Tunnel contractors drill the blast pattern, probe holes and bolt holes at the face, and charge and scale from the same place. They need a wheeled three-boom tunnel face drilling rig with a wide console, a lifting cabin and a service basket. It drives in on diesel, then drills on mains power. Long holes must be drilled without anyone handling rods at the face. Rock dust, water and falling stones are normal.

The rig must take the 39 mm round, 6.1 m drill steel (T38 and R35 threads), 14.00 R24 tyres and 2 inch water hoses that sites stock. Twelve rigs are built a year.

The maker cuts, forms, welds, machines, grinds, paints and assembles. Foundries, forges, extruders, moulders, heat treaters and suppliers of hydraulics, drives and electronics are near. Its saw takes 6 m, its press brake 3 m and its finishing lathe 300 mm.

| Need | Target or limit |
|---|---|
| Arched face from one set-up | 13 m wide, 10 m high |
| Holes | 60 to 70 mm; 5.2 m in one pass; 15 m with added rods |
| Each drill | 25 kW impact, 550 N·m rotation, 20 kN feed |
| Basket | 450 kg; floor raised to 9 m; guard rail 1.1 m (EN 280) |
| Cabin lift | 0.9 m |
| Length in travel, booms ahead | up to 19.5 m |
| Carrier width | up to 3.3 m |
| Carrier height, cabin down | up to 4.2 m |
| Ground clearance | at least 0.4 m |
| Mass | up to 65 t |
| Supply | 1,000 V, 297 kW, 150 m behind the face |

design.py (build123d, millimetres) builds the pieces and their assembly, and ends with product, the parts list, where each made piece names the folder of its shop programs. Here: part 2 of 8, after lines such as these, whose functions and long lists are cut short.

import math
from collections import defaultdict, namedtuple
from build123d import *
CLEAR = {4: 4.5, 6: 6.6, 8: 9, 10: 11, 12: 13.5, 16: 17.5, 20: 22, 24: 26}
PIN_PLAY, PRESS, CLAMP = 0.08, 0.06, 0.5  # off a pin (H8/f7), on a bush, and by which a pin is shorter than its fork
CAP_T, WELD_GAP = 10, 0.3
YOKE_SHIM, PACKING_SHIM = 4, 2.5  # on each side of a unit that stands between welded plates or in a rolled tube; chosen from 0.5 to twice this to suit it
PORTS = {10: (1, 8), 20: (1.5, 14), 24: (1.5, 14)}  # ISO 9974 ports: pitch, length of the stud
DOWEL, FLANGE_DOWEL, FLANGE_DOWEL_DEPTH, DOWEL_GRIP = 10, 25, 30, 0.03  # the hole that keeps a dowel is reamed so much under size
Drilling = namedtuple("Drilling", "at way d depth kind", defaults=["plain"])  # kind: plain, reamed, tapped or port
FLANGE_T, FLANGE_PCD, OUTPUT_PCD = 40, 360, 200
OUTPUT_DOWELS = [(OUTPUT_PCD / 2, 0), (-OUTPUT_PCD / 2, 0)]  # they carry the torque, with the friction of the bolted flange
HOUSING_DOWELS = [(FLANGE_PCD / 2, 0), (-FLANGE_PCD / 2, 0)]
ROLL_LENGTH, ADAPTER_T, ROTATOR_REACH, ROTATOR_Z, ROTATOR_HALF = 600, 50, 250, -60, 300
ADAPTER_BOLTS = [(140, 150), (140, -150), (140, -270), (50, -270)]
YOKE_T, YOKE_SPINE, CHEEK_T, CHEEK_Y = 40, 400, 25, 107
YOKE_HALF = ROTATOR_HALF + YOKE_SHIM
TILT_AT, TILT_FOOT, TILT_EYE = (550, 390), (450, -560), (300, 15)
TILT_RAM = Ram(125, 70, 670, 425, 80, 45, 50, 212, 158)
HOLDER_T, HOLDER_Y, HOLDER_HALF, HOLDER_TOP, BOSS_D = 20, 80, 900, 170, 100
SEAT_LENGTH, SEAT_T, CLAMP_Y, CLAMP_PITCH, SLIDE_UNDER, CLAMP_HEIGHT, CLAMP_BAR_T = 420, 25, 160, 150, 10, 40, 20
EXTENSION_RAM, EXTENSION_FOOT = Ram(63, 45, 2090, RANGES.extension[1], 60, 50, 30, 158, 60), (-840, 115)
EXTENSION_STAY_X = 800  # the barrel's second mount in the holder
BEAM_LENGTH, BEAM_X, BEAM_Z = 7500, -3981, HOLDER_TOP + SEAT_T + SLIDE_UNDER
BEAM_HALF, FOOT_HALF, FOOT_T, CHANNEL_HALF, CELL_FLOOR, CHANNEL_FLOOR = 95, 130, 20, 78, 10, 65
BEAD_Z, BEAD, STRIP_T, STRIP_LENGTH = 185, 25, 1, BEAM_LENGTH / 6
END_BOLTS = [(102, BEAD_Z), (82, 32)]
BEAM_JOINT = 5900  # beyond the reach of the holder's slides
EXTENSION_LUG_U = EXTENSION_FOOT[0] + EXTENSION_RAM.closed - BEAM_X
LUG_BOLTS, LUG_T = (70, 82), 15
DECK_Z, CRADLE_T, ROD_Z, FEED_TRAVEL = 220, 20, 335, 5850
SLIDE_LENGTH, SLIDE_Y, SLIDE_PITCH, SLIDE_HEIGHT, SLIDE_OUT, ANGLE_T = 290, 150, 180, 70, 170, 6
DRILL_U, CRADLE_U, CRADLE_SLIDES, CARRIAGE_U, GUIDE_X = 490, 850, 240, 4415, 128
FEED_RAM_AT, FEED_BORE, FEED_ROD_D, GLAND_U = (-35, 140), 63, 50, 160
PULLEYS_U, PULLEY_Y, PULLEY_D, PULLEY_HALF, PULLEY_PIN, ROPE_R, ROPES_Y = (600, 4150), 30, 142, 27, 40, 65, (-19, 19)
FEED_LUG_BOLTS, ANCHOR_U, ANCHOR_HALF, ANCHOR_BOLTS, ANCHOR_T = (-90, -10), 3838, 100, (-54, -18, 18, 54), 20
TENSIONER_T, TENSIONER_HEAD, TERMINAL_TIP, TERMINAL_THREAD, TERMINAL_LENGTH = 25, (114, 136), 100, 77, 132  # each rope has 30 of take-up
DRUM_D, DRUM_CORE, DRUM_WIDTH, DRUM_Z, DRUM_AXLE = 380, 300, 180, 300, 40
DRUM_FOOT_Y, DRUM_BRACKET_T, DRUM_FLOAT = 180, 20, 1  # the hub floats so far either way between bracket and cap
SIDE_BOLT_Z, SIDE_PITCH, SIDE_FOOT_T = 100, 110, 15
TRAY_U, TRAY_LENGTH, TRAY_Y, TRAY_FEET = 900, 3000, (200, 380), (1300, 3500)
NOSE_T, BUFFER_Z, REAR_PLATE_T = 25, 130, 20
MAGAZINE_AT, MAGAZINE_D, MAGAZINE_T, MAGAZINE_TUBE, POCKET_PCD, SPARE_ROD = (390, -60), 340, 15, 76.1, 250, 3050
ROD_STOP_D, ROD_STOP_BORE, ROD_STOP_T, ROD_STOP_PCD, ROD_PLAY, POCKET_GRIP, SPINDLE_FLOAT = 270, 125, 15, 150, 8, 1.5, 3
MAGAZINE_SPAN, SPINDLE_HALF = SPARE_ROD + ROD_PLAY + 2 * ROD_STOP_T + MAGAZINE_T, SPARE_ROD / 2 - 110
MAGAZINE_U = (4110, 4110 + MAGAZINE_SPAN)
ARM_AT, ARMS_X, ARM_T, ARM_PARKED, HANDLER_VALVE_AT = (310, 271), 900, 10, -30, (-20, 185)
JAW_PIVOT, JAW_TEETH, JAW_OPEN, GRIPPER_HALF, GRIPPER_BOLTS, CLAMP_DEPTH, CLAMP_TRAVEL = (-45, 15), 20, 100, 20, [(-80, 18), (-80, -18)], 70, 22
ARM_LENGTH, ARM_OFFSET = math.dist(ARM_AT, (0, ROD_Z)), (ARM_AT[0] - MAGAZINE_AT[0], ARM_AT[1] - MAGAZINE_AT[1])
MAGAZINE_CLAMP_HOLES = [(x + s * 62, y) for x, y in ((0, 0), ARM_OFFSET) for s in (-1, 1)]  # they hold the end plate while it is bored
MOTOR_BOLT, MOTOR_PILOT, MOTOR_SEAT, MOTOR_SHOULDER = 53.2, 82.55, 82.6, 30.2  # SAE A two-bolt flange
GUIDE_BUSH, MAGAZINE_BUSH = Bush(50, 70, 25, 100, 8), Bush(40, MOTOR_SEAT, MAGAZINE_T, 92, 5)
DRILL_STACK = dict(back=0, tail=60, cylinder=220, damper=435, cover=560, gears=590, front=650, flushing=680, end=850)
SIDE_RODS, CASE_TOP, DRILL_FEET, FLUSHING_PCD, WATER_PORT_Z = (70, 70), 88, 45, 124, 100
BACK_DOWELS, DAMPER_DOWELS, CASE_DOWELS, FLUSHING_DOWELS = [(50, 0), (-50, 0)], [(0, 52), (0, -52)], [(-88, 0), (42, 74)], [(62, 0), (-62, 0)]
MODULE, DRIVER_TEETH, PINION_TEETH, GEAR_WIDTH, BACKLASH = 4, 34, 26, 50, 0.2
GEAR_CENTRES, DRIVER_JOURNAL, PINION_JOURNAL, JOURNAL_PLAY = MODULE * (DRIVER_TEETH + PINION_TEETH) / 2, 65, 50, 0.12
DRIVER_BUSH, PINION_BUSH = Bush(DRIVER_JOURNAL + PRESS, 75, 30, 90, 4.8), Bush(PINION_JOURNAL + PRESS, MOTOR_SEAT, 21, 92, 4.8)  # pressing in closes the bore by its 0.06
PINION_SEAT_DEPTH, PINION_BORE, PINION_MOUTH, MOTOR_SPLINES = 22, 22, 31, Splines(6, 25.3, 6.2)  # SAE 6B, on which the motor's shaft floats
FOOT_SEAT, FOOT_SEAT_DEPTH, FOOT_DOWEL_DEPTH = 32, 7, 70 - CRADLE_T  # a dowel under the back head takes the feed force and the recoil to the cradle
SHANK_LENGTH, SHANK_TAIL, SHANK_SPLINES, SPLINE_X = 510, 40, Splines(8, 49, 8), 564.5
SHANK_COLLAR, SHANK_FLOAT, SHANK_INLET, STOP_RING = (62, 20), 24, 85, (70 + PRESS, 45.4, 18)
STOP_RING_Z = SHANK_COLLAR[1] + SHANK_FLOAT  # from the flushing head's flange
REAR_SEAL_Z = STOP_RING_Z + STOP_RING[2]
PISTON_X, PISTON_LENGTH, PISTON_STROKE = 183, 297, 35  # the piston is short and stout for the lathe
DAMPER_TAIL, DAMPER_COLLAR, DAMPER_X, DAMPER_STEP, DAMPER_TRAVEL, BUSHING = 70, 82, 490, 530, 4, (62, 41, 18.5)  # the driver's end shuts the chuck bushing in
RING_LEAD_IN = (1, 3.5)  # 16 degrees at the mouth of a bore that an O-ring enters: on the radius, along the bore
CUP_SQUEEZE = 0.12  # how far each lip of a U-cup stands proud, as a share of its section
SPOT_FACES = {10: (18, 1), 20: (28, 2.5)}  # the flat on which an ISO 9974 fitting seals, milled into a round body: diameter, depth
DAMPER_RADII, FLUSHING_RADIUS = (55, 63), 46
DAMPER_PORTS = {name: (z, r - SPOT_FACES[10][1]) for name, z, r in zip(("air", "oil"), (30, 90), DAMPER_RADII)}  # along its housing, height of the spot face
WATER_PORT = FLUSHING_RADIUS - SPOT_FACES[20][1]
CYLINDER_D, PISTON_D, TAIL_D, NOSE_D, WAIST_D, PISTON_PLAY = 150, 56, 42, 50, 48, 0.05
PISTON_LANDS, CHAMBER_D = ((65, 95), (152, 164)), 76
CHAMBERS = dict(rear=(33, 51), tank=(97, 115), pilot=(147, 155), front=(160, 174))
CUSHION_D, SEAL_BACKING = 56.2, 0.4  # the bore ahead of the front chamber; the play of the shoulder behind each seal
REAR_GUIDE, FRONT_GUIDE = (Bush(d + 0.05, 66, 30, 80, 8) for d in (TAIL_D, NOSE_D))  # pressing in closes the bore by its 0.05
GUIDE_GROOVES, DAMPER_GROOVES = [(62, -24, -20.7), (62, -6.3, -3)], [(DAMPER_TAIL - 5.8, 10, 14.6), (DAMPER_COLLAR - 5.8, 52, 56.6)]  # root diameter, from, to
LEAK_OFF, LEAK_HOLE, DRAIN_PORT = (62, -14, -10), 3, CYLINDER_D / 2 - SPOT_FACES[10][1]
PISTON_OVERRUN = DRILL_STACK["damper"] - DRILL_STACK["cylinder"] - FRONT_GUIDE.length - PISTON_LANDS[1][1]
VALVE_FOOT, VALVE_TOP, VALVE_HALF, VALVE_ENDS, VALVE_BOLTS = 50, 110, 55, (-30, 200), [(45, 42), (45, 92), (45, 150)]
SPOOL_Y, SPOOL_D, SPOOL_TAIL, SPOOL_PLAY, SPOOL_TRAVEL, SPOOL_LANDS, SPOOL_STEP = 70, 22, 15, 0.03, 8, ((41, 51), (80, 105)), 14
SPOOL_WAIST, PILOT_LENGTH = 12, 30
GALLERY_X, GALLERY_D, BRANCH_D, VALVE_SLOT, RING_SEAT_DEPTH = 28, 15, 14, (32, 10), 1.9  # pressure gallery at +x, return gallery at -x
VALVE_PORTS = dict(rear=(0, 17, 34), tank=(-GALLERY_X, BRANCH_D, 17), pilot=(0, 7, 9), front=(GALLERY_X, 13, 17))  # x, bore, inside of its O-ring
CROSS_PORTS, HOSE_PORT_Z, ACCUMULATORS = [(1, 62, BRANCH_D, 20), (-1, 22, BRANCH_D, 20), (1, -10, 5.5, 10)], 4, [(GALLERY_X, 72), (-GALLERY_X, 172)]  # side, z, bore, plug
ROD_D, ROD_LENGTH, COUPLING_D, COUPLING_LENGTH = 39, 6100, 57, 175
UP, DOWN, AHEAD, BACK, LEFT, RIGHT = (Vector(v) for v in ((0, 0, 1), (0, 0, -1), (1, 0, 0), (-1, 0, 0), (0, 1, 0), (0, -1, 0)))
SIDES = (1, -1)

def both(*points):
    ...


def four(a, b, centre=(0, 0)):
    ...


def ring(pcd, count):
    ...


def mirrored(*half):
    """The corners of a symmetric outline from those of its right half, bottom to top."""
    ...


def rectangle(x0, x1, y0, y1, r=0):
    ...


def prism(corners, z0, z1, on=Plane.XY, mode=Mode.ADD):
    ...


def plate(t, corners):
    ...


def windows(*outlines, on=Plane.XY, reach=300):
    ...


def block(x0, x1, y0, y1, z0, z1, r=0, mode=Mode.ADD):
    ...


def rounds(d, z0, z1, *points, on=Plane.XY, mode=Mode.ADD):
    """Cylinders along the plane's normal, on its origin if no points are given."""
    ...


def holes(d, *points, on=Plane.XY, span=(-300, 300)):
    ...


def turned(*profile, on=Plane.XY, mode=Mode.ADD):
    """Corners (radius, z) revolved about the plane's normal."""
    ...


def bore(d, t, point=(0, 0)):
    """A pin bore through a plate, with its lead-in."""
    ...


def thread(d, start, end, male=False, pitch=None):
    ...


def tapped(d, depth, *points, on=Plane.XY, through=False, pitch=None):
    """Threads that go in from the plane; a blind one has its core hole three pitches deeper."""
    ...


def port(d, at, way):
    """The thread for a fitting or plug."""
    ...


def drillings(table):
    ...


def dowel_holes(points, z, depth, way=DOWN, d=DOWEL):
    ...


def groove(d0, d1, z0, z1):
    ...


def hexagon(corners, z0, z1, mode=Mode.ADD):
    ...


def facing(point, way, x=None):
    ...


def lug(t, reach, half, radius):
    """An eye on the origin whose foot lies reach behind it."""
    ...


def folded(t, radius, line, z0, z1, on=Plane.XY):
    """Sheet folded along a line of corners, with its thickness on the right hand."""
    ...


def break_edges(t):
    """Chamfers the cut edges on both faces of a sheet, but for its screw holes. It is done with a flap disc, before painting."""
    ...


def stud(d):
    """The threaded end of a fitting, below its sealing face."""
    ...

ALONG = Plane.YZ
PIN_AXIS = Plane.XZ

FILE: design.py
# ---------------------------------------------------------------- Boom head

def make_roll_housing():
    end = ROLL_LENGTH - 42
    with BuildPart() as part:
        turned((0, 0), (200, 0), (200, 45), (150, 55), (140, 70), (140, end - 90), (155, end - 80), (155, end - 6), (149, end), (90, end), (90, end - 60), (110, end - 60), (110, 60), (0, 60))
        block(-55, 55, 130, 200, 190, 370, 6)
        tapped(20, 32, *ring(FLANGE_PCD, 8), on=facing((0, 0, 0), DOWN, AHEAD))
        holes(FLANGE_DOWEL, *HOUSING_DOWELS, span=(0, FLANGE_DOWEL_DEPTH))
    return part.part


def make_roll_shaft():
    end = ROLL_LENGTH - 42
    with BuildPart() as part:
        turned((0, 60.2), (109.9, 60.2), (109.9, end - 60.2), (89.9, end - 60.2), (89.9, end + 1), (130, end + 1), (130, ROLL_LENGTH), (0, ROLL_LENGTH))
        tapped(20, ROLL_LENGTH - end - 1, *ring(OUTPUT_PCD, 8), on=Plane.XY.offset(ROLL_LENGTH), through=True)
        holes(FLANGE_DOWEL, *OUTPUT_DOWELS, span=(ROLL_LENGTH - FLANGE_DOWEL_DEPTH, ROLL_LENGTH))
    return part.part


def make_head_adapter():
    """A dowel and a diamond pin are pressed into it on the bench, and slide into the roll shaft."""
    with BuildPart() as part:
        plate(ADAPTER_T, rectangle(-170, 170, -305, 185, 25))
        holes(CLEAR[20], *ring(OUTPUT_PCD, 8), *both(*ADAPTER_BOLTS))
        holes(FLANGE_DOWEL - DOWEL_GRIP, *OUTPUT_DOWELS)
    return part.part


def make_rotator_housing():
    h, foot = ROTATOR_HALF - 42, -ROTATOR_REACH
    with BuildPart() as part:
        turned((90, -h), (149, -h), (155, 6 - h), (155, 80 - h), (140, 90 - h), (140, h - 90), (155, h - 80), (155, h - 6), (149, h), (90, h))
        for z0, z1 in ((118, 182), (-302, -118)):
            prism([(foot, -170), (foot + 55, -170), (-100, -95), (-100, 95), (foot + 55, 170), (foot, 170)], z0 - ROTATOR_Z, z1 - ROTATOR_Z)
        block(130, 195, -55, 55, -90, 90, 6)
        tapped(20, 32, *[(y, z - ROTATOR_Z) for y, z in both(*ADAPTER_BOLTS)], on=facing((foot, 0, 0), BACK, RIGHT))
    return part.part


def make_rotator_shaft():
    h = ROTATOR_HALF - 41.8
    with BuildPart() as part:
        turned((0, -ROTATOR_HALF), (130, -ROTATOR_HALF), (130, -h), (89.9, -h), (89.9, h), (130, h), (130, ROTATOR_HALF), (0, ROTATOR_HALF))
        for way in (UP, DOWN):
            tapped(20, 30, *ring(OUTPUT_PCD, 8), on=facing(way * ROTATOR_HALF, way, AHEAD))
            holes(FLANGE_DOWEL, *OUTPUT_DOWELS, on=facing(way * ROTATOR_HALF, way, AHEAD), span=(-FLANGE_DOWEL_DEPTH, 0))
    return part.part


def make_yoke_plate():
    with BuildPart() as part:
        plate(YOKE_T, [(-150, -150, 140), (YOKE_SPINE, -150), (YOKE_SPINE, 150), (-150, 150, 140)])
        holes(CLEAR[20], *ring(OUTPUT_PCD, 8))
        holes(FLANGE_DOWEL, *OUTPUT_DOWELS)
    return part.part


def make_yoke_shim():
    with BuildPart() as part:
        rounds(260, -YOKE_SHIM / 2, YOKE_SHIM / 2)
        holes(140)
        holes(CLEAR[20], *ring(OUTPUT_PCD, 8))
        holes(FLANGE_DOWEL + 2, *OUTPUT_DOWELS)
    return part.part


def make_yoke_cheek():
    top, bottom = ROTATOR_Z + YOKE_HALF + YOKE_T, ROTATOR_Z - YOKE_HALF - YOKE_T
    with BuildPart() as part:
        plate(CHEEK_T, [(160, top), (YOKE_SPINE, top), (YOKE_SPINE, bottom), (200, bottom), (200, bottom - 30), (400, -635, 60), (520, -635, 60), (570, -300),
                        (570, 270, 80), (625, 330, 60), (625, 465, 70), (490, 465, 100), (160, top + 30)])
        holes(TILT_RAM.pin, TILT_AT, TILT_FOOT)
    return part.part


def make_flat(t, width, height, radius=0):
    with BuildPart() as part:
        plate(t, rectangle(-width / 2, width / 2, -height / 2, height / 2, radius))
    return part.part


def make_holder_side():
    with BuildPart() as part:
        plate(HOLDER_T, [(-HOLDER_HALF, HOLDER_TOP), (-HOLDER_HALF, 60, 20), (-300, 40, 200), (-70, -80, 80), (370, -55, 60), (480, 40, 100), (HOLDER_HALF, 70, 20), (HOLDER_HALF, HOLDER_TOP)])
        holes(BOSS_D + WELD_GAP)
        holes(TILT_RAM.pin, TILT_EYE)
        holes(EXTENSION_RAM.pin, EXTENSION_FOOT)
        holes(CLEAR[16], (EXTENSION_STAY_X, EXTENSION_FOOT[1]))
    return part.part


def make_holder_seat():
    with BuildPart() as part:
        plate(SEAT_T, rectangle(-SEAT_LENGTH / 2, SEAT_LENGTH / 2, -190, 190, 12))
        holes(CLEAR[16], *[(k * CLAMP_PITCH, s * CLAMP_Y) for k in (-1, 0, 1) for s in SIDES])
    return part.part


def make_beam_slide():
    """It wraps the edge of the beam's foot flange."""
    edge, top = FOOT_HALF + 0.3, SLIDE_UNDER + FOOT_T + 0.3
    with BuildPart() as part:
        prism([(100, 0), (185, 0), (185, CLAMP_HEIGHT), (100, CLAMP_HEIGHT), (100, top), (edge, top), (edge, SLIDE_UNDER), (100, SLIDE_UNDER)], -200, 200)
        holes(CLEAR[16], *[(CLAMP_Y, k * CLAMP_PITCH) for k in (-1, 0, 1)], on=PIN_AXIS)
    return part.part


def make_clamp_bar():
    with BuildPart() as part:
        plate(CLAMP_BAR_T, rectangle(-200, 200, 102, 187, 8))
        holes(16, *[(k * CLAMP_PITCH, CLAMP_Y) for k in (-1, 0, 1)])
    return part.part


# ---------------------------------------------------------------- Feed

BEAD_LINE = [(BEAM_HALF, BEAD_Z - BEAD + 0.9), (FOOT_HALF - BEAD, BEAD_Z - BEAD), (FOOT_HALF, BEAD_Z), (FOOT_HALF - BEAD, BEAD_Z + BEAD), (BEAM_HALF, BEAD_Z + BEAD - 0.9)]


def make_beam(front):
    """The extruded beam is two lengths, butt welded all round and dressed flush, as the saw takes 6 m"""
    start, end = (BEAM_JOINT, BEAM_LENGTH) if front else (0, BEAM_JOINT)
    under, floor = facing((0, 0, 0), RIGHT, AHEAD), facing((0, CHANNEL_FLOOR, 0), LEFT, BACK)
    with BuildPart() as part:
        prism([*mirrored((FOOT_HALF, 0, 1), (FOOT_HALF, FOOT_T, 1), (BEAM_HALF, FOOT_T, 3), BEAD_LINE[0], *((*p, 2) for p in BEAD_LINE[1:4]), BEAD_LINE[4],
                         (CHANNEL_HALF, BEAD_Z + 15, 2), (CHANNEL_HALF, CHANNEL_FLOOR, 12))], start, end)
        prism(rectangle(-70, 70, CELL_FLOOR, CHANNEL_FLOOR - 10, 4), start, end, mode=Mode.SUBTRACT)
        tapped(12, 27, *both(*END_BOLTS), on=Plane.XY.offset(end) if front else facing((0, 0, 0), DOWN, BACK))
        for s in SIDES:
            holes(12, *[(SIDE_BOLT_Z, u + k * SIDE_PITCH / 2) for u in (*MAGAZINE_U, *TRAY_FEET) if start < u < end for k in SIDES], on=ALONG, span=(s * 70, s * 100))
        if not front:
            tapped(12, 27, *four(LUG_BOLTS[1], LUG_BOLTS[0], (0, EXTENSION_LUG_U)), on=under)
            holes(12, *[(-PULLEY_Y, ANCHOR_U + x) for x in ANCHOR_BOLTS], on=floor, span=(-11, 1))
    return part.part


def make_guide_strip():
    """Its lips hook over the bead. Several lengths lie on each bead, as the brake takes 3 m"""
    lip = lambda a, b: (a[0] + 0.2 * (b[0] - a[0]), a[1] + 0.2 * (b[1] - a[1]))
    with BuildPart() as part:
        folded(STRIP_T, STRIP_T, [lip(*BEAD_LINE[:2]), *BEAD_LINE[1:4], lip(BEAD_LINE[4], BEAD_LINE[3])], 0.1 - STRIP_LENGTH / 2, STRIP_LENGTH / 2 - 0.1)
    return part.part


def make_rear_end_plate():
    with BuildPart() as part:
        plate(REAR_PLATE_T, mirrored((140, 0, 10), (140, 250, 30), (90, 300, 30)))
        holes(CLEAR[12], *both(*END_BOLTS))
        holes(CLEAR[20], FEED_RAM_AT)
    return part.part


def make_nose_plate():
    with BuildPart() as part:
        plate(NOSE_T, mirrored((130, -15, 20), (200, 130, 60), (200, 330, 30), (110, 420, 30)))
        holes(CLEAR[12], *both(*END_BOLTS))
        holes(CLEAR[20], (0, BUFFER_Z))
        holes(GUIDE_BUSH.seat + 1, (0, ROD_Z))
        holes(12, *both((90, ROD_Z)))
    return part.part


def make_guide_keeper():
    """It clamps a rod guide bush by its flange."""
    with BuildPart() as part:
        plate(12, mirrored((60, -62, 20), (120, -30, 20), (120, 30, 20), (60, 62, 20)))
        holes(60)
        holes(CLEAR[12], *both((90, 0)))
    return part.part


def make_nose_pad():
    with BuildPart() as part:
        turned((0, 0), (70, 0), (70, 25), (120, 25, 5), (120, 100, 10), (95, 125, 10), (0, 125))
        tapped(20, 27, on=facing((0, 0, 0), DOWN))
    return part.part


def make_extension_lug_plate():
    with BuildPart() as part:
        plate(LUG_T, rectangle(-95, 95, -105, 105, 15))
        holes(CLEAR[12], *four(*LUG_BOLTS))
    return part.part


def make_feed_barrel():
    """It lies about its own axis, with x as on the beam. It is carried at both ends, and its long gland steadies the rod."""
    stop, top, nose = PULLEYS_U[0], DECK_Z - FEED_RAM_AT[1], GLAND_U + FEED_LUG_BOLTS[0] - 30
    seat, half, r, end = FEED_RAM_AT[0] - PULLEY_Y, PULLEY_HALF + 0.2, FEED_BORE / 2, stop + 60 + FEED_TRAVEL / 2
    with BuildPart() as part:
        turned((FEED_ROD_D / 2 + 0.1, nose), (r + 6, nose), (r + 6, CARRIAGE_U + 15), (0, CARRIAGE_U + 15), (0, end), (r, end), (r, stop), (FEED_ROD_D / 2 + 0.1, stop), on=ALONG)
        for u in (GLAND_U, CARRIAGE_U):
            block(u + FEED_LUG_BOLTS[0] - 25, u + FEED_LUG_BOLTS[1] + 20, -25, 25, 26, top)
            tapped(12, 22, *((u + x, 0) for x in FEED_LUG_BOLTS), on=Plane.XY.offset(top))
        rounds(PULLEY_PIN + 14, -r - 1, seat + half, *((u, 0) for u in PULLEYS_U), on=PIN_AXIS)
        rounds(PULLEY_PIN - 0.1, seat + half, seat - half, *((u, 0) for u in PULLEYS_U), on=PIN_AXIS)
        tapped(12, 22, *((u, 0) for u in PULLEYS_U), on=facing((0, half - seat, 0), LEFT, AHEAD))
    return part.part


def make_feed_rod():
    end = PULLEYS_U[0] + 60 + FEED_TRAVEL / 2
    with BuildPart() as part:
        turned((0, 0), (FEED_ROD_D / 2, 0), (FEED_ROD_D / 2, end - 60), (FEED_BORE / 2 - 0.1, end - 60), (FEED_BORE / 2 - 0.1, end), (0, end), on=ALONG)
        tapped(20, 32, on=facing((0, 0, 0), BACK))
    return part.part


def make_sheave():
    r, root = PULLEY_D / 2, ROPE_R - 4.5
    grooves = [corner for y in ROPES_Y for corner in ((r, y - 6), (root, y - 4), (root, y + 4), (r, y + 6))]
    with BuildPart() as part:
        turned((PULLEY_PIN / 2, -PULLEY_HALF), (r, -PULLEY_HALF), *grooves, (r, PULLEY_HALF), (PULLEY_PIN / 2, PULLEY_HALF))
    return part.part


def make_rope_anchor():
    """The threaded ends of two ropes screw into each of its end faces."""
    with BuildPart() as part:
        plate(ANCHOR_T, rectangle(-ANCHOR_HALF, ANCHOR_HALF, ROPES_Y[0] - 14, ROPES_Y[1] + 14, 3))
        holes(CLEAR[12], *((x, 0) for x in ANCHOR_BOLTS))
        for way in (AHEAD, BACK):
            tapped(12, 24, *((y, 0) for y in ROPES_Y), on=facing(way * ANCHOR_HALF, way, LEFT))
    return part.part


def tensioner_drillings():
    near, far = TENSIONER_HEAD
    return [Drilling(way * far + LEFT * y, -way, CLEAR[12], far - near + 1) for way in (AHEAD, BACK) for y in ROPES_Y]


def make_rope_tensioner():
    """The beam's end of each rope is drawn up by a nut behind a crosshead, and locked by one before it."""
    (near, far), side_y, waist, neck = TENSIONER_HEAD, ROPES_Y[1] + 15, ANCHOR_BOLTS[-1] + 14, 7
    half = [(waist, -side_y + 12, 4), (waist, -neck, 4), (near, -neck, 2), (near, -side_y), (far, -side_y)]
    with BuildPart() as part:
        plate(TENSIONER_T, mirrored(*half, *((x, -y, *r) for x, y, *r in half[::-1])))
        holes(CLEAR[12], *((x, 0) for x in ANCHOR_BOLTS))
        drillings(tensioner_drillings())
    return part.part


def make_rope_terminal():
    """A stud that is swaged on the rope; a spanner holds it by its hexagon."""
    with BuildPart() as part:
        rounds(12, 0, TERMINAL_THREAD)
        hexagon(17, TERMINAL_THREAD, TERMINAL_THREAD + 10)
        turned((0, TERMINAL_THREAD), (7, TERMINAL_THREAD), (7, TERMINAL_LENGTH - 6), (5, TERMINAL_LENGTH), (0, TERMINAL_LENGTH))
        thread(12, (0, 0, 0), (0, 0, TERMINAL_THREAD), male=True)
    return part.part


def slide_bolts(x):
    return four(SLIDE_PITCH / 2, SLIDE_Y, (x, 0))


def foot_bolts():
    """Under the drill's back head and gear housing, from the middle of the cradle."""
    return [(DRILL_U + DRILL_STACK[a] + 30 - CRADLE_U, s * DRILL_FEET) for a in ("back", "gears") for s in SIDES]


def cradle_drillings():
    return dowel_holes([(foot_bolts()[0][0], 0)], CRADLE_T / 2, CRADLE_T + 1, d=FLANGE_DOWEL)


def make_cradle(seated=True):
    """The drill's bolts and washers are sunk into its underside, to pass over the ropes and sheaves."""
    with BuildPart() as part:
        plate(CRADLE_T, rectangle(-385, 385, -180, 180, 15))
        holes(12, *slide_bolts(CRADLE_SLIDES), *slide_bolts(-CRADLE_SLIDES))
        holes(CLEAR[12], *foot_bolts())
        holes(12, *((x, PULLEY_Y) for x in ANCHOR_BOLTS))
        drillings(cradle_drillings())
        if seated:
            holes(FOOT_SEAT, *foot_bolts(), span=(-CRADLE_T, FOOT_SEAT_DEPTH - CRADLE_T / 2))
    return part.part


def make_cradle_slide():
    tip, mouth, bottom = FOOT_HALF + 1.41 * (STRIP_T + 0.2), 112, DECK_Z - SLIDE_HEIGHT
    with BuildPart() as part:
        prism([(mouth, bottom), (SLIDE_OUT, bottom), (SLIDE_OUT, DECK_Z), (mouth, DECK_Z), (mouth, BEAD_Z + tip - mouth), (tip, BEAD_Z), (mouth, BEAD_Z - tip + mouth)], -SLIDE_LENGTH / 2, SLIDE_LENGTH / 2)
        holes(CLEAR[12], *[(SLIDE_Y, s * SLIDE_PITCH / 2) for s in SIDES], on=PIN_AXIS)
    return part.part


def make_slide_holder():
    with BuildPart() as part:
        prism([(0, 0), (60, 0), (60, ANGLE_T), (ANGLE_T, ANGLE_T), (ANGLE_T, 60), (0, 60)], -SLIDE_LENGTH / 2, SLIDE_LENGTH / 2)
        holes(CLEAR[12], *[(SLIDE_OUT + ANGLE_T - SLIDE_Y, s * SLIDE_PITCH / 2) for s in SIDES], on=PIN_AXIS)
    return part.part


def make_carriage():
    with BuildPart() as part:
        plate(CRADLE_T, rectangle(-150, 150, -180, 180, 5))
        holes(12, *slide_bolts(0))
        holes(CLEAR[12], *[(x, FEED_RAM_AT[0]) for x in FEED_LUG_BOLTS])
    return part.part


def make_middle_guide():
    foot = DECK_Z + CRADLE_T - ROD_Z
    with BuildPart() as part:
        plate(20, mirrored((125, foot), (125, 40, 20), (70, 80, 30)))
        holes(GUIDE_BUSH.seat + 1)
        holes(12, *both((90, 0)))
    return part.part


def make_drum_bracket():
    with BuildPart() as part:
        lug(DRUM_BRACKET_T, DRUM_Z - DECK_Z, 70, 50)
        holes(DRUM_AXLE + WELD_GAP)
    return part.part


def make_axle(d, length):
    with BuildPart() as part:
        rounds(d, 0, length)
        tapped(12, 22, on=Plane.XY.offset(length))
    return part.part


def make_drum_disc():
    with BuildPart() as part:
        rounds(DRUM_D, -3, 3)
        holes(70 + WELD_GAP)
        holes(60, *ring(190, 6))
    return part.part


def make_pipe(d, wall, length):
    with BuildPart() as part:
        rounds(d, -length / 2, length / 2)
        holes(d - 2 * wall, span=(-length, length))
    return part.part


def make_side_foot():
    with BuildPart() as part:
        plate(SIDE_FOOT_T, rectangle(-80, 80, -35, 35, 8))
        holes(CLEAR[12], *both((SIDE_PITCH / 2, 0)))
    return part.part


def make_tray_arm():
    root = BEAM_HALF + SIDE_FOOT_T
    with BuildPart() as part:
        plate(12, [(root, 72), (TRAY_Y[1], 72), (TRAY_Y[1], 100), (TRAY_Y[0] - 10, 100), (TRAY_Y[0] - 20, 128), (root, 128)])
    return part.part


def make_hose_tray(dressed=True):
    half = (TRAY_Y[1] - TRAY_Y[0]) / 2 - 4
    with BuildPart() as part:
        folded(4, 5, [(-half, 150), (-half, 4), (half, 4), (half, 150)], -TRAY_LENGTH / 2 + 5, TRAY_LENGTH / 2 - 5)
        if dressed:
            break_edges(4)
    return part.part


# The rod handler of each side feed: a carousel, two arms with grippers, an open middle guide and a clamp at the nose

def handler_angles():
    """Where on the carousel the arms take a rod, and the arms' angles there and on the drill's axis."""
    apart, r = math.hypot(*ARM_OFFSET), POCKET_PCD / 2
    pocket = math.atan2(ARM_OFFSET[1], ARM_OFFSET[0]) - math.acos((r ** 2 + apart ** 2 - ARM_LENGTH ** 2) / (2 * r * apart))
    to_pocket = math.atan2(r * math.sin(pocket) - ARM_OFFSET[1], r * math.cos(pocket) - ARM_OFFSET[0])
    return [math.degrees(a) for a in (pocket, to_pocket, math.atan2(ROD_Z - ARM_AT[1], -ARM_AT[0]))]


def make_magazine_end():
    """Its two bores take the motors' pilots at the rear, and bushes at the front."""
    root, low, (x, y) = BEAM_HALF + SIDE_FOOT_T - MAGAZINE_AT[0], SIDE_BOLT_Z - MAGAZINE_AT[1], ARM_OFFSET
    with BuildPart() as part:
        rounds(MAGAZINE_D, -MAGAZINE_T / 2, MAGAZINE_T / 2)
        plate(MAGAZINE_T, [(root, low - 28), (root + 100, low - 36, 30), (-100, 0), (0, MAGAZINE_D / 2 - 20), (root, low + 28)])
        plate(MAGAZINE_T, [(x - 75, 0), (120, 100), (x + 75, y + 80, 70), (x - 75, y + 80, 70)])
        for a, b in ((0, 0), ARM_OFFSET):
            bore(MOTOR_SEAT, MAGAZINE_T, (a, b))
            holes(12, (a, b + MOTOR_BOLT), (a, b - MOTOR_BOLT))
        holes(10, *[(HANDLER_VALVE_AT[0] + s * 35, HANDLER_VALVE_AT[1]) for s in SIDES])
        holes(22, *ring(POCKET_PCD, 8))
        holes(CLEAR[6], *MAGAZINE_CLAMP_HOLES)
        holes(10, *ring(ROD_STOP_PCD, 4))
    return part.part


def make_rod_stop():
    """Its cone leads in a rod that the arms bring back up to 15 out of place"""
    r, room = ROD_STOP_D / 2, ROD_STOP_BORE / 2
    with BuildPart() as part:
        turned((room, 0), (r, 0), (r, 4), (r - 20, ROD_STOP_T), (room, ROD_STOP_T))
        holes(CLEAR[10], *ring(ROD_STOP_PCD, 4))
    return part.part


def make_magazine_flange():
    with BuildPart() as part:
        rounds(180, -6, 6)
        holes(50 + WELD_GAP)
        holes(10, *ring(140, 2))
    return part.part


def make_star_wheel():
    """Each pocket grips its rod, and its mouth is much narrower still."""
    with BuildPart() as part:
        rounds(POCKET_PCD + 30, -10, 10)
        holes(60)
        holes(ROD_D - POCKET_GRIP, *ring(POCKET_PCD, 8))
        holes(CLEAR[10], *ring(140, 2))
    return part.part


def keyway(z0, z1):
    """DIN 6885 for a 25 shaft."""
    block(0, 15.8, -4, 4, z0, z1, mode=Mode.SUBTRACT)


def make_magazine_hub():
    """It reaches from the motor's shoulder into the spindle's tube, and is relieved behind its keyway."""
    length, keyed = (MAGAZINE_SPAN + MAGAZINE_T) / 2 - MOTOR_SHOULDER - SPINDLE_HALF + 2, 60
    with BuildPart() as part:
        turned((12.5, 0), (24, 0), (25, 1), (25, length - 1), (24, length), (16.5, length), (16.5, keyed), (12.5, keyed))
        keyway(0, length)
    return part.part


def stub_ends():
    """Where the stub begins in the spindle's tube; from there, its shoulder and its end."""
    start, wall = SPINDLE_HALF - 9, (MAGAZINE_SPAN - MAGAZINE_T) / 2
    return start, wall - MAGAZINE_BUSH.collar - SPINDLE_FLOAT - start, wall + MAGAZINE_T + 4 - start


def stub_drillings():
    """The grease way from its end to the middle of the bush."""
    end, r = stub_ends()[2], MAGAZINE_BUSH.bore / 2
    return [port(10, (0, 0, end), DOWN), Drilling((0, r, end - 12), RIGHT, 4.5, r)]


def make_magazine_stub():
    """Its shoulder keeps the bush in the end plate, and the bush's flange keeps the spindle on its motor."""
    r, (_, shoulder, end) = (MAGAZINE_BUSH.bore - 0.2) / 2, stub_ends()
    with BuildPart() as part:
        turned((0, 0), (24, 0), (25, 1), (25, shoulder), (r, shoulder), (r, end - 1), (r - 1, end), (0, end))
        drillings(stub_drillings())
    return part.part


def make_spare_rod():
    """Its front end is a socket for the tail of the rod before it."""
    half, tail = SPARE_ROD / 2, (COUPLING_LENGTH - SPARE_ROD) / 2 + 2
    with BuildPart() as part:
        turned((0, -half), (19, -half), (19, tail), (ROD_D / 2, tail), (ROD_D / 2, half - 75), (COUPLING_D / 2, half - 68), (COUPLING_D / 2, half), (19, half), (19, half - 65), (0, half - 65))
    return part.part


def make_transfer_arm():
    with BuildPart() as part:
        lug(ARM_T, ARM_LENGTH - 55, 35, 65)
        holes(MAGAZINE_TUBE + WELD_GAP)
        holes(10, *[(-ARM_LENGTH - x, y) for x, y in GRIPPER_BOLTS])
    return part.part


def make_gripper_body():
    """The rod that it grips lies on the Z axis."""
    with BuildPart() as part:
        block(-92, -30, -35, 35, -GRIPPER_HALF, GRIPPER_HALF, 6)
        block(-70, 0, -40, 40, -10.2, 10.2, mode=Mode.SUBTRACT)
        rounds(12, -11, 11, *((JAW_PIVOT[0], s * JAW_PIVOT[1]) for s in SIDES))
        holes(CLEAR[10], *GRIPPER_BOLTS)
    return part.part


def make_gripper_jaw(first_tooth):
    """The teeth on its hub turn the other jaw."""
    x, y = (-v for v in JAW_PIVOT)
    with BuildPart() as part:
        spur_teeth(JAW_TEETH, -10, 10, 2 * JAW_PIVOT[1] / JAW_TEETH, first_tooth)
        plate(20, [(0, 0), (x - 20, y + 1), (x + 30, y + 1), (x + 30, 0, 8), (x + 15, 19, 8), (x - 15, 19, 8), (0, 13)])
        holes(12.1)
        holes(ROD_D + 0.2, (x, y))
    return part.part


def make_clamp_body():
    """It stands on z = 0; each jaw is a piston in it."""
    with BuildPart() as part:
        prism(mirrored((60, -62, 20), (120, -40, 20), (120, 40, 20), (60, 62, 20)), 0, CLAMP_DEPTH)
        block(-76, 76, -26.1, 26.1, 9.9, CLAMP_DEPTH - 9.9, mode=Mode.SUBTRACT)
        for s in SIDES:
            block(s * (60 - CLAMP_TRAVEL), s * 76, -32.1, 32.1, 9.9, CLAMP_DEPTH - 9.9, mode=Mode.SUBTRACT)
        holes(66)
        holes(CLEAR[12], *both((90, 0)))
    return part.part


def make_clamp_jaw():
    with BuildPart() as part:
        block(CLAMP_TRAVEL + 1, 60, -26, 26, 10, CLAMP_DEPTH - 10)
        block(60, 76, -32, 32, 10, CLAMP_DEPTH - 10)
        holes(ROD_D, (CLAMP_TRAVEL, 0))
    return part.part


def make_guide_fork(t, foot, bolt):
    with BuildPart() as part:
        plate(t, mirrored((125, foot), (125, 45, 20)))
        windows(rectangle(-45, 45, -35, 100, 30))
        holes(bolt, *both((90, 0)))
    return part.part


def make_guide_lip():
    """The arms press a rod through its mouth, which then holds the rod in."""
    with BuildPart() as part:
        plate(12, mirrored((125, -62), (125, 45, 20)))
        holes(ROD_D + 3)
        windows(mirrored((15, 0), (15, 20), (40, 50)))
        holes(CLEAR[12], *both((90, 0)))
    return part.part


def make_handler_valve():
    with BuildPart() as part:
        block(-50, 50, -45, 45, 0, 65, 6)
        rounds(24, 65, 110, *((0, y) for y in (-30, 0, 30)))
        holes(CLEAR[10], *both((35, 0)))
    return part.part


# ---------------------------------------------------------------- Rock drill

def stack(a, b):
    return DRILL_STACK[b] - DRILL_STACK[a]


def gear_case(t):
    foot = DECK_Z + CRADLE_T - ROD_Z
    plate(t, [(-100, foot, 10), (160, foot, 20), (192, -50, 30), (192, 50, 30), (160, CASE_TOP, 30), (-100, CASE_TOP, 25)])
    holes(CLEAR[16], *four(*SIDE_RODS))


def case_drillings(a, b, sliding, pressed=()):
    """The dowel holes through one plate of the gear case."""
    t = stack(a, b)
    return [*dowel_holes(sliding, t / 2, t + 1), *dowel_holes(pressed, t / 2, t + 1, d=DOWEL - DOWEL_GRIP)]


def drill_feet():
    tapped(12, 23, *both((DRILL_FEET, 0)), on=facing((0, DECK_Z + CRADLE_T - ROD_Z, 0), RIGHT, AHEAD))


def spot_face(d, at, out):
    holes(SPOT_FACES[d][0], on=facing(at, out), span=(0, 10))


def back_head_drillings():
    """Oil mist enters the room behind the piston's tail."""
    t = stack("back", "tail")
    return [Drilling((0, 0, -t / 2), UP, 7, t + 1), port(10, (0, 0, -t / 2), UP), *dowel_holes(BACK_DOWELS, t / 2, 21, d=DOWEL - DOWEL_GRIP),
            Drilling((0, DECK_Z + CRADLE_T - ROD_Z, 0), LEFT, FLANGE_DOWEL - DOWEL_GRIP, FOOT_DOWEL_DEPTH + 1, "reamed")]


def make_back_head():
    with BuildPart() as part:
        plate(stack("back", "tail"), mirrored((100, DECK_Z + CRADLE_T - ROD_Z, 10), (100, CASE_TOP, 25)))
        holes(CLEAR[16], *four(*SIDE_RODS))
        drill_feet()
        drillings(back_head_drillings())
    return part.part


def tail_housing_drillings():
    return dowel_holes(BACK_DOWELS, 0, 21, UP)


def make_tail_housing():
    """The rear guide's flange centres it, and a close land in its bore backs that guide's seal."""
    length, r, room, seat = stack("tail", "cylinder"), CYLINDER_D / 2, (TAIL_D + 2) / 2, (REAR_GUIDE.flange + 0.05) / 2
    land, shoulder = (TAIL_D + SEAL_BACKING) / 2, length - REAR_GUIDE.collar
    with BuildPart() as part:
        turned((room, 0), (r - 2, 0), (r, 2), (r, 70), (48, 115), (48, length - 1), (47, length), (seat + 0.5, length), (seat, length - 0.5), (seat, shoulder), (land, shoulder), (land, shoulder - 6), (room, shoulder - 8))
        drillings(tail_housing_drillings())
    return part.part


# The hammer. The front chamber (56/50, 499 mm2) is always under pressure, and the spool switches the rear one (56/42, 1078 mm2).
# On the way back the front land bares the pilot groove after 9 mm: pressure on the spool's front end (22) beats that on its pilot pin (15),
# the spool goes back and lets pressure into the rear chamber. The piston turns after 25 mm and is driven forward with 12 kN at 210 bar.
# 5 mm before the blow its waist joins the pilot groove to the return, and the spool goes forward again: 300 J at 96 Hz.
# With no rock under the bit the shank stands 24 forward. The front land then runs into the cushion 10 past the strike point, and the piston stops short of the shank.
# What leaks along each guide (under 1 l/min) is drained to the return ahead of the seal, which so bears the return's pressure only.

def valve_ports():
    """Where each chamber's drilling crosses the face between cylinder and valve housing: x, z, bore and O-ring."""
    return {name: (x, sum(CHAMBERS[name]) / 2, d, seal) for name, (x, d, seal) in VALVE_PORTS.items()}


def drain_ports():
    """Along the cylinder, over the leak-off groove of each guide."""
    inset = -sum(LEAK_OFF[1:]) / 2
    return inset, stack("cylinder", "damper") - inset

def cylinder_drillings():
    return [*(row for z in drain_ports() for row in (Drilling((DRAIN_PORT, 0, z), BACK, 4.5, DRAIN_PORT - REAR_GUIDE.seat / 2 + 1), port(10, (DRAIN_PORT, 0, z), BACK))),
            *(Drilling((x, VALVE_FOOT, z), RIGHT, d, 37 if x else 14) for x, z, d, _ in valve_ports().values()),
            *(Drilling((x, VALVE_FOOT, z), RIGHT, 10, 22, "tapped") for x, z in both(*VALVE_BOLTS))]


def make_impact_cylinder(cushion=CUSHION_D):
    length, r, room, seat, guide = stack("cylinder", "damper"), CYLINDER_D / 2, PISTON_D / 2, REAR_GUIDE.seat / 2, REAR_GUIDE.length
    with BuildPart() as part:
        turned((seat + 1, 0), (r - 2, 0), (r, 2), (r, length - 2), (r - 2, length), (seat + 1, length), (seat, length - 1), (seat, length - guide), (room, length - guide), (room, guide), (seat, guide), (seat, 1))
        for z0, z1 in CHAMBERS.values():
            rounds(CHAMBER_D, z0, z1, mode=Mode.SUBTRACT)
        holes(cushion, span=(CHAMBERS["front"][1], length - guide))
        block(-r, r, VALVE_FOOT, r + 1, 0, length, mode=Mode.SUBTRACT)
        for z in drain_ports():
            spot_face(10, (DRAIN_PORT, 0, z), AHEAD)
        drillings(cylinder_drillings())
    return part.part


def guide_drillings(guide):
    """They join the leak-off groove in the bore to the one round the seat."""
    root, z = LEAK_OFF[0] / 2, sum(LEAK_OFF[1:]) / 2
    return [Drilling(way * root + UP * z, -way, LEAK_HOLE, root - guide.bore / 2) for way in (AHEAD, LEFT, BACK, RIGHT)]


def make_piston_guide(guide):
    """The piston's seal lies in its flange, behind a leak-off groove; an O-ring round its seat stands on each side of that groove."""
    r, seat, end, seal = guide.bore / 2, (guide.seat + PRESS) / 2, -guide.length, round(guide.bore) / 2 + 4
    with BuildPart() as part:
        turned((r + 0.5, end), (seat - 1, end), (seat, end + 1), (seat, 0), (guide.flange / 2, 0), (guide.flange / 2, guide.collar), (seal, guide.collar), (seal, 1), (r, 1), (r, end + 0.5))
        for ring_groove in (*GUIDE_GROOVES, LEAK_OFF):
            groove(guide.flange, *ring_groove)
        holes(round(guide.bore) + 4, span=LEAK_OFF[1:])
        drillings(guide_drillings(guide))
    return part.part


def make_impact_piston():
    tail, land, nose = ((d - PISTON_PLAY) / 2 for d in (TAIL_D, PISTON_D, NOSE_D))
    (rear, waist), (neck, front), start = *PISTON_LANDS, PISTON_X - DRILL_STACK["cylinder"]
    end = start + PISTON_LENGTH
    with BuildPart() as part:
        turned((0, start), (tail - 1, start), (tail, start + 1), (tail, rear), (land, rear), (land, front), (nose, front), (nose, end - 2), (SHANK_TAIL / 2, end), (0, end))
        groove(PISTON_D + 1, WAIST_D, waist, neck)
    return part.part


def valve_drillings():
    (rear, front), ports = VALVE_ENDS, valve_ports()
    # The spool's bore from the front, and that of its pilot pin from behind
    table = [Drilling((0, SPOOL_Y, front), DOWN, SPOOL_D, front - SPOOL_STEP, "reamed"), port(24, (0, SPOOL_Y, front), DOWN),
             Drilling((0, SPOOL_Y, rear), UP, SPOOL_TAIL, SPOOL_STEP - rear + 2, "reamed"), port(20, (0, SPOOL_Y, rear), UP)]
    # Pressure and return gallery, each with its hose and its accumulator
    for x, z in ACCUMULATORS:
        for end, way in ((rear, UP), (front, DOWN)):
            table += [Drilling((x, SPOOL_Y, end), way, GALLERY_D, (front - rear) / 2 + 1), port(20, (x, SPOOL_Y, end), way)]
        for d, at in ((20, (x, VALVE_TOP, HOSE_PORT_Z)), (24, (x, VALVE_TOP, z))):
            table += [Drilling(at, RIGHT, BRANCH_D, VALVE_TOP - SPOOL_Y - 2), port(d, at, RIGHT)]
    # Pressure to the spool's waist and to the end of its pilot pin, and return from the room round its tail
    for s, z, d, plug in CROSS_PORTS:
        table += [Drilling((s * VALVE_HALF, SPOOL_Y, z), BACK * s, d, VALVE_HALF - 5), port(plug, (s * VALVE_HALF, SPOOL_Y, z), BACK * s)]
    # From the cylinder: its return groove and front chamber to the galleries, and its pilot groove to the spool's front end
    table += [Drilling((x, VALVE_FOOT, z), LEFT, d, SPOOL_Y - VALVE_FOOT - 2) for name, (x, z, d, _) in ports.items() if name != "rear"]
    return table + [Drilling((x, VALVE_TOP, z), RIGHT, CLEAR[10], VALVE_TOP - VALVE_FOOT + 1) for x, z in both(*VALVE_BOLTS)]


def make_valve_housing():
    """It lies on the cylinder's flat. A slot from the rear chamber's port surrounds the spool's rear land."""
    foot, ports = facing((0, VALVE_FOOT, 0), RIGHT, AHEAD), valve_ports()
    with BuildPart() as part:
        block(-VALVE_HALF, VALVE_HALF, VALVE_FOOT, VALVE_TOP, *VALVE_ENDS)
        for x, z, _, seal in ports.values():
            holes(seal + 5, (x, z), on=foot, span=(-RING_SEAT_DEPTH, 0))
        with BuildSketch(foot), Locations((0, ports["rear"][1])):
            SlotOverall(*VALVE_SLOT)
        extrude(amount=VALVE_FOOT - SPOOL_Y - SPOOL_TAIL, mode=Mode.SUBTRACT)
        drillings(valve_drillings())
    return part.part


def pilot_z():
    """Where the pilot pin begins, with the spool forward."""
    return VALVE_ENDS[0] + PORTS[20][1] + SPOOL_TRAVEL


def make_valve_spool():
    """Forward, its rear land opens the slot to the return; back, to the pressure in its waist. It runs in one bore only."""
    (rear, waist), (neck, front) = SPOOL_LANDS
    stub, land, start = SPOOL_WAIST / 2, (SPOOL_D - SPOOL_PLAY) / 2, pilot_z() + PILOT_LENGTH
    with BuildPart() as part:
        turned((0, start), (stub - 1, start), (stub, start + 1), (stub, rear), (land, rear), (land, front - 0.5), (land - 0.5, front), (0, front))
        groove(SPOOL_D + 1, SPOOL_WAIST, waist, neck)
    return part.part


def make_pilot_pin():
    """Pressure holds it against the spool's tail. It is loose, so its bore need not be in line with the spool's."""
    r = (SPOOL_TAIL - SPOOL_PLAY) / 2
    with BuildPart() as part:
        turned((0, 0), (r - 1, 0), (r, 1), (r, PILOT_LENGTH - 1), (r - 1, PILOT_LENGTH), (0, PILOT_LENGTH))
    return part.part


def make_spool_stop():
    """It reaches from the front plug, past the pilot drilling, to the spool."""
    r, start, end = (SPOOL_D + 0.03) / 2, SPOOL_LANDS[1][1], VALVE_ENDS[1] - PORTS[24][1]
    with BuildPart() as part:
        turned((0, start), (6, start), (7, start + 1), (7, end - 25), (r - 1, end - 25), (r, end - 24), (r, end), (0, end))
    return part.part


def damper_drillings():
    (air, outside), (oil, rim) = DAMPER_PORTS.values()
    return [Drilling((0, outside, air), RIGHT, 7, 25), port(10, (0, outside, air), RIGHT), Drilling((0, rim, oil), RIGHT, 4.5, rim - DAMPER_TAIL / 2 - 4), port(10, (0, rim, oil), RIGHT),
            *dowel_holes(DAMPER_DOWELS, stack("damper", "cover"), 21, d=DOWEL - DOWEL_GRIP)]


def make_damper_housing():
    """The front guide's flange centres it. Oil mist enters round the striking faces, and oil behind the damper piston's collar. The edges of both lead-ins are polished round."""
    length, seat, lip, flange = stack("damper", "cover"), (FRONT_GUIDE.flange + 0.05) / 2, (NOSE_D + SEAL_BACKING) / 2, FRONT_GUIDE.collar
    r, rim, step = *DAMPER_RADII, DAMPER_STEP - DAMPER_TRAVEL - DRILL_STACK["damper"]
    mouth = lambda d, z: [(d / 2 + RING_LEAD_IN[0], z), (d / 2, z - RING_LEAD_IN[1])]
    with BuildPart() as part:
        turned((seat + 0.5, 0), (r - 1, 0), (r, 1), (r, 45), (rim, 60), (rim, length - 1), (rim - 1, length), *mouth(DAMPER_COLLAR, length), (DAMPER_COLLAR / 2, step),
               *mouth(DAMPER_TAIL, step), (DAMPER_TAIL / 2, flange + 6), (lip, flange + 6), (lip, flange), (seat, flange), (seat, 0.5))
        for z, y in DAMPER_PORTS.values():
            spot_face(10, (0, y, z), LEFT)
        drillings(damper_drillings())
    return part.part


def make_damper_piston():
    """Oil on its collar (82/70, 30 kN at 210 bar) carries the feed force and the recoil, which the shank's splines bring through the chuck bushing."""
    tail, collar = ((d - PISTON_PLAY) / 2 for d in (DAMPER_TAIL, DAMPER_COLLAR))
    step, end, floor, seat = DAMPER_STEP - DAMPER_X, DRILL_STACK["cover"] - DAMPER_X, SPLINE_X - BUSHING[2] - DAMPER_X, (BUSHING[0] + 0.2) / 2
    room, reach = NOSE_D / 2 + 1, PISTON_X + PISTON_LENGTH + PISTON_OVERRUN + DAMPER_TRAVEL + 3 - DAMPER_X
    with BuildPart() as part:
        turned((room, 0), (tail - 1, 0), (tail, 1), (tail, step), (collar, step), (collar, end - 0.5), (collar - 0.5, end), (seat, end), (seat, floor), (22, floor), (22, reach), (room, reach))
        for root, z0, z1 in DAMPER_GROOVES:
            groove(root + 7, root, z0, z1)
    return part.part


def make_gear_cover():
    with BuildPart() as part:
        gear_case(stack("cover", "gears"))
        bore(DRIVER_BUSH.seat, stack("cover", "gears"))
        bore(MOTOR_SEAT, stack("cover", "gears"), (GEAR_CENTRES, 0))
        holes(12, (GEAR_CENTRES, MOTOR_BOLT), (GEAR_CENTRES, -MOTOR_BOLT))
        drillings(case_drillings("cover", "gears", DAMPER_DOWELS, CASE_DOWELS))
    return part.part


def gear_housing_drillings():
    """With the grease way over the pinion."""
    at = (GEAR_CENTRES, CASE_TOP, 0)
    return [Drilling(at, RIGHT, 5.5, CASE_TOP - MODULE * PINION_TEETH / 2), port(10, at, RIGHT), *case_drillings("gears", "front", CASE_DOWELS)]


def make_gear_housing():
    """Both faces are milled, as its width sets the end play of the gears."""
    with BuildPart() as part:
        gear_case(stack("gears", "front"))
        holes(MODULE * (DRIVER_TEETH + 3.5))
        holes(MODULE * (PINION_TEETH + 3.5), (GEAR_CENTRES, 0))
        drill_feet()
        drillings(gear_housing_drillings())
    return part.part


def make_front_cover(seated=True):
    """The seat of the pinion's bush is blind, and opens to the gears."""
    t, r = stack("front", "flushing"), PINION_BUSH.seat / 2
    with BuildPart() as part:
        gear_case(t)
        bore(DRIVER_BUSH.seat, t)
        holes(12, *ring(FLUSHING_PCD, 4))
        drillings(case_drillings("front", "flushing", CASE_DOWELS, FLUSHING_DOWELS))
        if seated:
            turned((0, 0), (r + 1, 0), (r, 1), (r, PINION_SEAT_DEPTH), (0, PINION_SEAT_DEPTH), on=Plane((GEAR_CENTRES, 0, -t / 2)), mode=Mode.SUBTRACT)
    return part.part


def spur_teeth(teeth, z0, z1, module=MODULE, first=0):
    """Involute teeth of 20 degrees; the first stands so many pitches from +X."""
    pitch, edges = module * teeth / 2, []
    base, root, tip = pitch * math.cos(math.radians(20)), pitch - 1.25 * module, pitch + module
    involute = lambda r: math.tan(a := math.acos(min(base / r, 1))) - a
    half = lambda r: (math.pi * module / 2 - BACKLASH) / 2 / pitch + involute(pitch) - involute(r)
    at = lambda r, a: Vector(r * math.cos(a), r * math.sin(a), z0)
    radii = [max(base, root) + (tip - max(base, root)) * k / 5 for k in range(6)]
    for k in range(teeth):
        mid, step, heel = 2 * math.pi * (k + first) / teeth, 2 * math.pi / teeth, half(root) + 0.1 * (base - root) ** 2 / root
        up, down = ([at(r, mid + s * half(r)) for r in radii] for s in (-1, 1))
        edges += [Edge.make_line(at(root, mid - heel), up[0]), Edge.make_spline(up), Edge.make_three_point_arc(up[-1], at(tip, mid), down[-1]), Edge.make_spline(down[::-1]),
                  Edge.make_line(down[0], at(root, mid + heel)), Edge.make_three_point_arc(at(root, mid + heel), at(root, mid + step / 2), at(root, mid + step - heel))]
    extrude(Face(Wire(edges)), z1 - z0, dir=(0, 0, 1))


def splines(form, play):
    """The outline of straight splines."""
    tip, half = form.tip / 2 + 1.5 * play, (form.width + play) / 2
    corners = [Vector(tip, -half), Vector(tip, half), Vector(half / math.tan(math.pi / form.count), half)]
    return [tuple(corner.rotate(Axis.Z, 360 * k / form.count))[:2] for k in range(form.count) for corner in corners]


def make_driver_gear():
    r, h = (DRIVER_JOURNAL - JOURNAL_PLAY) / 2, GEAR_WIDTH / 2 + 30
    with BuildPart() as part:
        spur_teeth(DRIVER_TEETH, -GEAR_WIDTH / 2, GEAR_WIDTH / 2)
        turned((0, -h), (r - 1, -h), (r, 1 - h), (r, h - 1), (r - 1, h), (0, h))
        holes(SHANK_TAIL + 0.2)
        windows(splines(SHANK_SPLINES, 0.2))
    return part.part


def make_pinion():
    """It runs in two bushes of its own, so the motor's shaft brings only torque."""
    r, h = (PINION_JOURNAL - JOURNAL_PLAY) / 2, stack("gears", "front") / 2 + PINION_BUSH.length - 1
    with BuildPart() as part:
        spur_teeth(PINION_TEETH, -GEAR_WIDTH / 2, GEAR_WIDTH / 2)
        turned((0, -h), (r - 1, -h), (r, 1 - h), (r, h - 1), (r - 1, h), (0, h))
        holes(PINION_BORE)
        for s in SIDES:
            holes(PINION_MOUTH, span=(s * GEAR_WIDTH / 2, s * h))
        windows(splines(MOTOR_SPLINES, 0.2))
    return part.part


def make_orbital_motor():
    with BuildPart() as part:
        prism(mirrored((14, -69, 10), (48, -20, 20), (48, 20, 20), (14, 69, 10)), -14, 0)
        turned((0, -170), (37, -170), (43, -162), (43, -14), (0, -14))
        rounds(MOTOR_PILOT, 0, 6)
        holes(30.1, span=(-60, 7))
        holes(38, span=(-60, -40))
        holes(CLEAR[12], (0, MOTOR_BOLT), (0, -MOTOR_BOLT))
    return part.part


def make_motor_shaft():
    with BuildPart() as part:
        turned((0, -59.9), (18.9, -59.9), (18.9, -40.1), (15, -40.1), (15, MOTOR_SHOULDER), (12.48, MOTOR_SHOULDER), (12.48, 84), (11.5, 85), (0, 85))
        block(0, 15.5, -3.98, 3.98, 36, 80)
    return part.part


def make_splined_shaft():
    root = PINION_BORE / 2 - 0.25
    with BuildPart() as part:
        turned((0, -59.9), (18.9, -59.9), (18.9, -40.1), (15, -40.1), (15, MOTOR_SHOULDER), (root, MOTOR_SHOULDER), (root, 84), (root - 1, 85), (0, 85))
        prism(splines(MOTOR_SPLINES, 0), MOTOR_SHOULDER, 83)
    return part.part


def make_accumulator():
    with BuildPart() as part:
        stud(24)
        turned((0, 0), (16, 0), (16, 18), (50, 26, 8), (50, 84, 6), (38, 88), (38, 92), (10, 92), (10, 100), (0, 100))
        rounds(8, 88, 95, *ring(56, 6))
        holes(BRANCH_D, span=(-20, 30))
    return part.part


def flushing_drillings():
    """The water port, the weep hole behind the rear seal, and the flange's holes."""
    return [port(20, (0, WATER_PORT, WATER_PORT_Z), RIGHT), Drilling((0, -75, 12), LEFT, 5.5, 42), *dowel_holes(FLUSHING_DOWELS, 0, 26, UP)]


def make_cup_seal(shaft, seat, width, lips=1):
    """A U-cup with its lips as moulded, before shaft and seat close them; they face +z, or -z if lips is -1."""
    r, rim, z = shaft / 2, seat / 2, lambda share: width * (0.5 + lips * (share - 0.5))
    lip, middle = CUP_SQUEEZE * (rim - r), (r + rim) / 2
    with BuildPart() as part:
        turned((r, z(0)), (rim, z(0)), (rim, z(0.4)), (rim + lip, z(0.8)), (rim + lip, z(1)), (middle + 0.5, z(1)), (middle, z(0.6)), (middle - 0.5, z(1)), (r - lip, z(1)), (r - lip, z(0.8)), (r, z(0.4)))
    return part.part


def make_flushing_head():
    """Water fills the ring chamber between two seals, and presses the front one against the nose and the rear one against the bronze stop ring, which guides the shank."""
    length, r = stack("flushing", "end"), FLUSHING_RADIUS
    with BuildPart() as part:
        turned((36.5, 0), (74, 0), (75, 1), (75, 24), (74, 25), (r, 25), (r, length - 8), (40, length), (23, length), (23, length - 30), (27.5, length - 30), (27.5, REAR_SEAL_Z + 10),
               (30, REAR_SEAL_Z + 10), (30, REAR_SEAL_Z), (35, REAR_SEAL_Z), (35, STOP_RING_Z), (35.5, STOP_RING_Z - 2), (35.5, 1))
        spot_face(20, (0, WATER_PORT, WATER_PORT_Z), LEFT)
        holes(CLEAR[12], *ring(FLUSHING_PCD, 4))
        drillings(flushing_drillings())
    return part.part


def make_side_rod():
    with BuildPart() as part:
        rounds(16, -720, 0)
    return part.part


def make_shank():
    start = PISTON_X + PISTON_LENGTH
    tail, collar, screw, inlet = SHANK_TAIL / 2, DRILL_STACK["flushing"] - start, SHANK_LENGTH - COUPLING_LENGTH / 2, DRILL_STACK["flushing"] + SHANK_INLET - start
    rim, front = SHANK_COLLAR[0] / 2, collar + SHANK_COLLAR[1]
    with BuildPart() as part:
        turned((0, 0), (tail, 0), (tail, collar), (rim, collar), (rim, front), (22.5, front), (22.5, screw), (21, screw), (21, SHANK_LENGTH), (0, SHANK_LENGTH))
        prism(splines(SHANK_SPLINES, 0), SPLINE_X - start, collar)
        holes(14, span=(inlet - 10, SHANK_LENGTH))
        holes(12, (0, inlet), on=PIN_AXIS)
        thread(42, (0, 0, screw), (0, 0, SHANK_LENGTH), male=True, pitch=12.7)
    return part.part
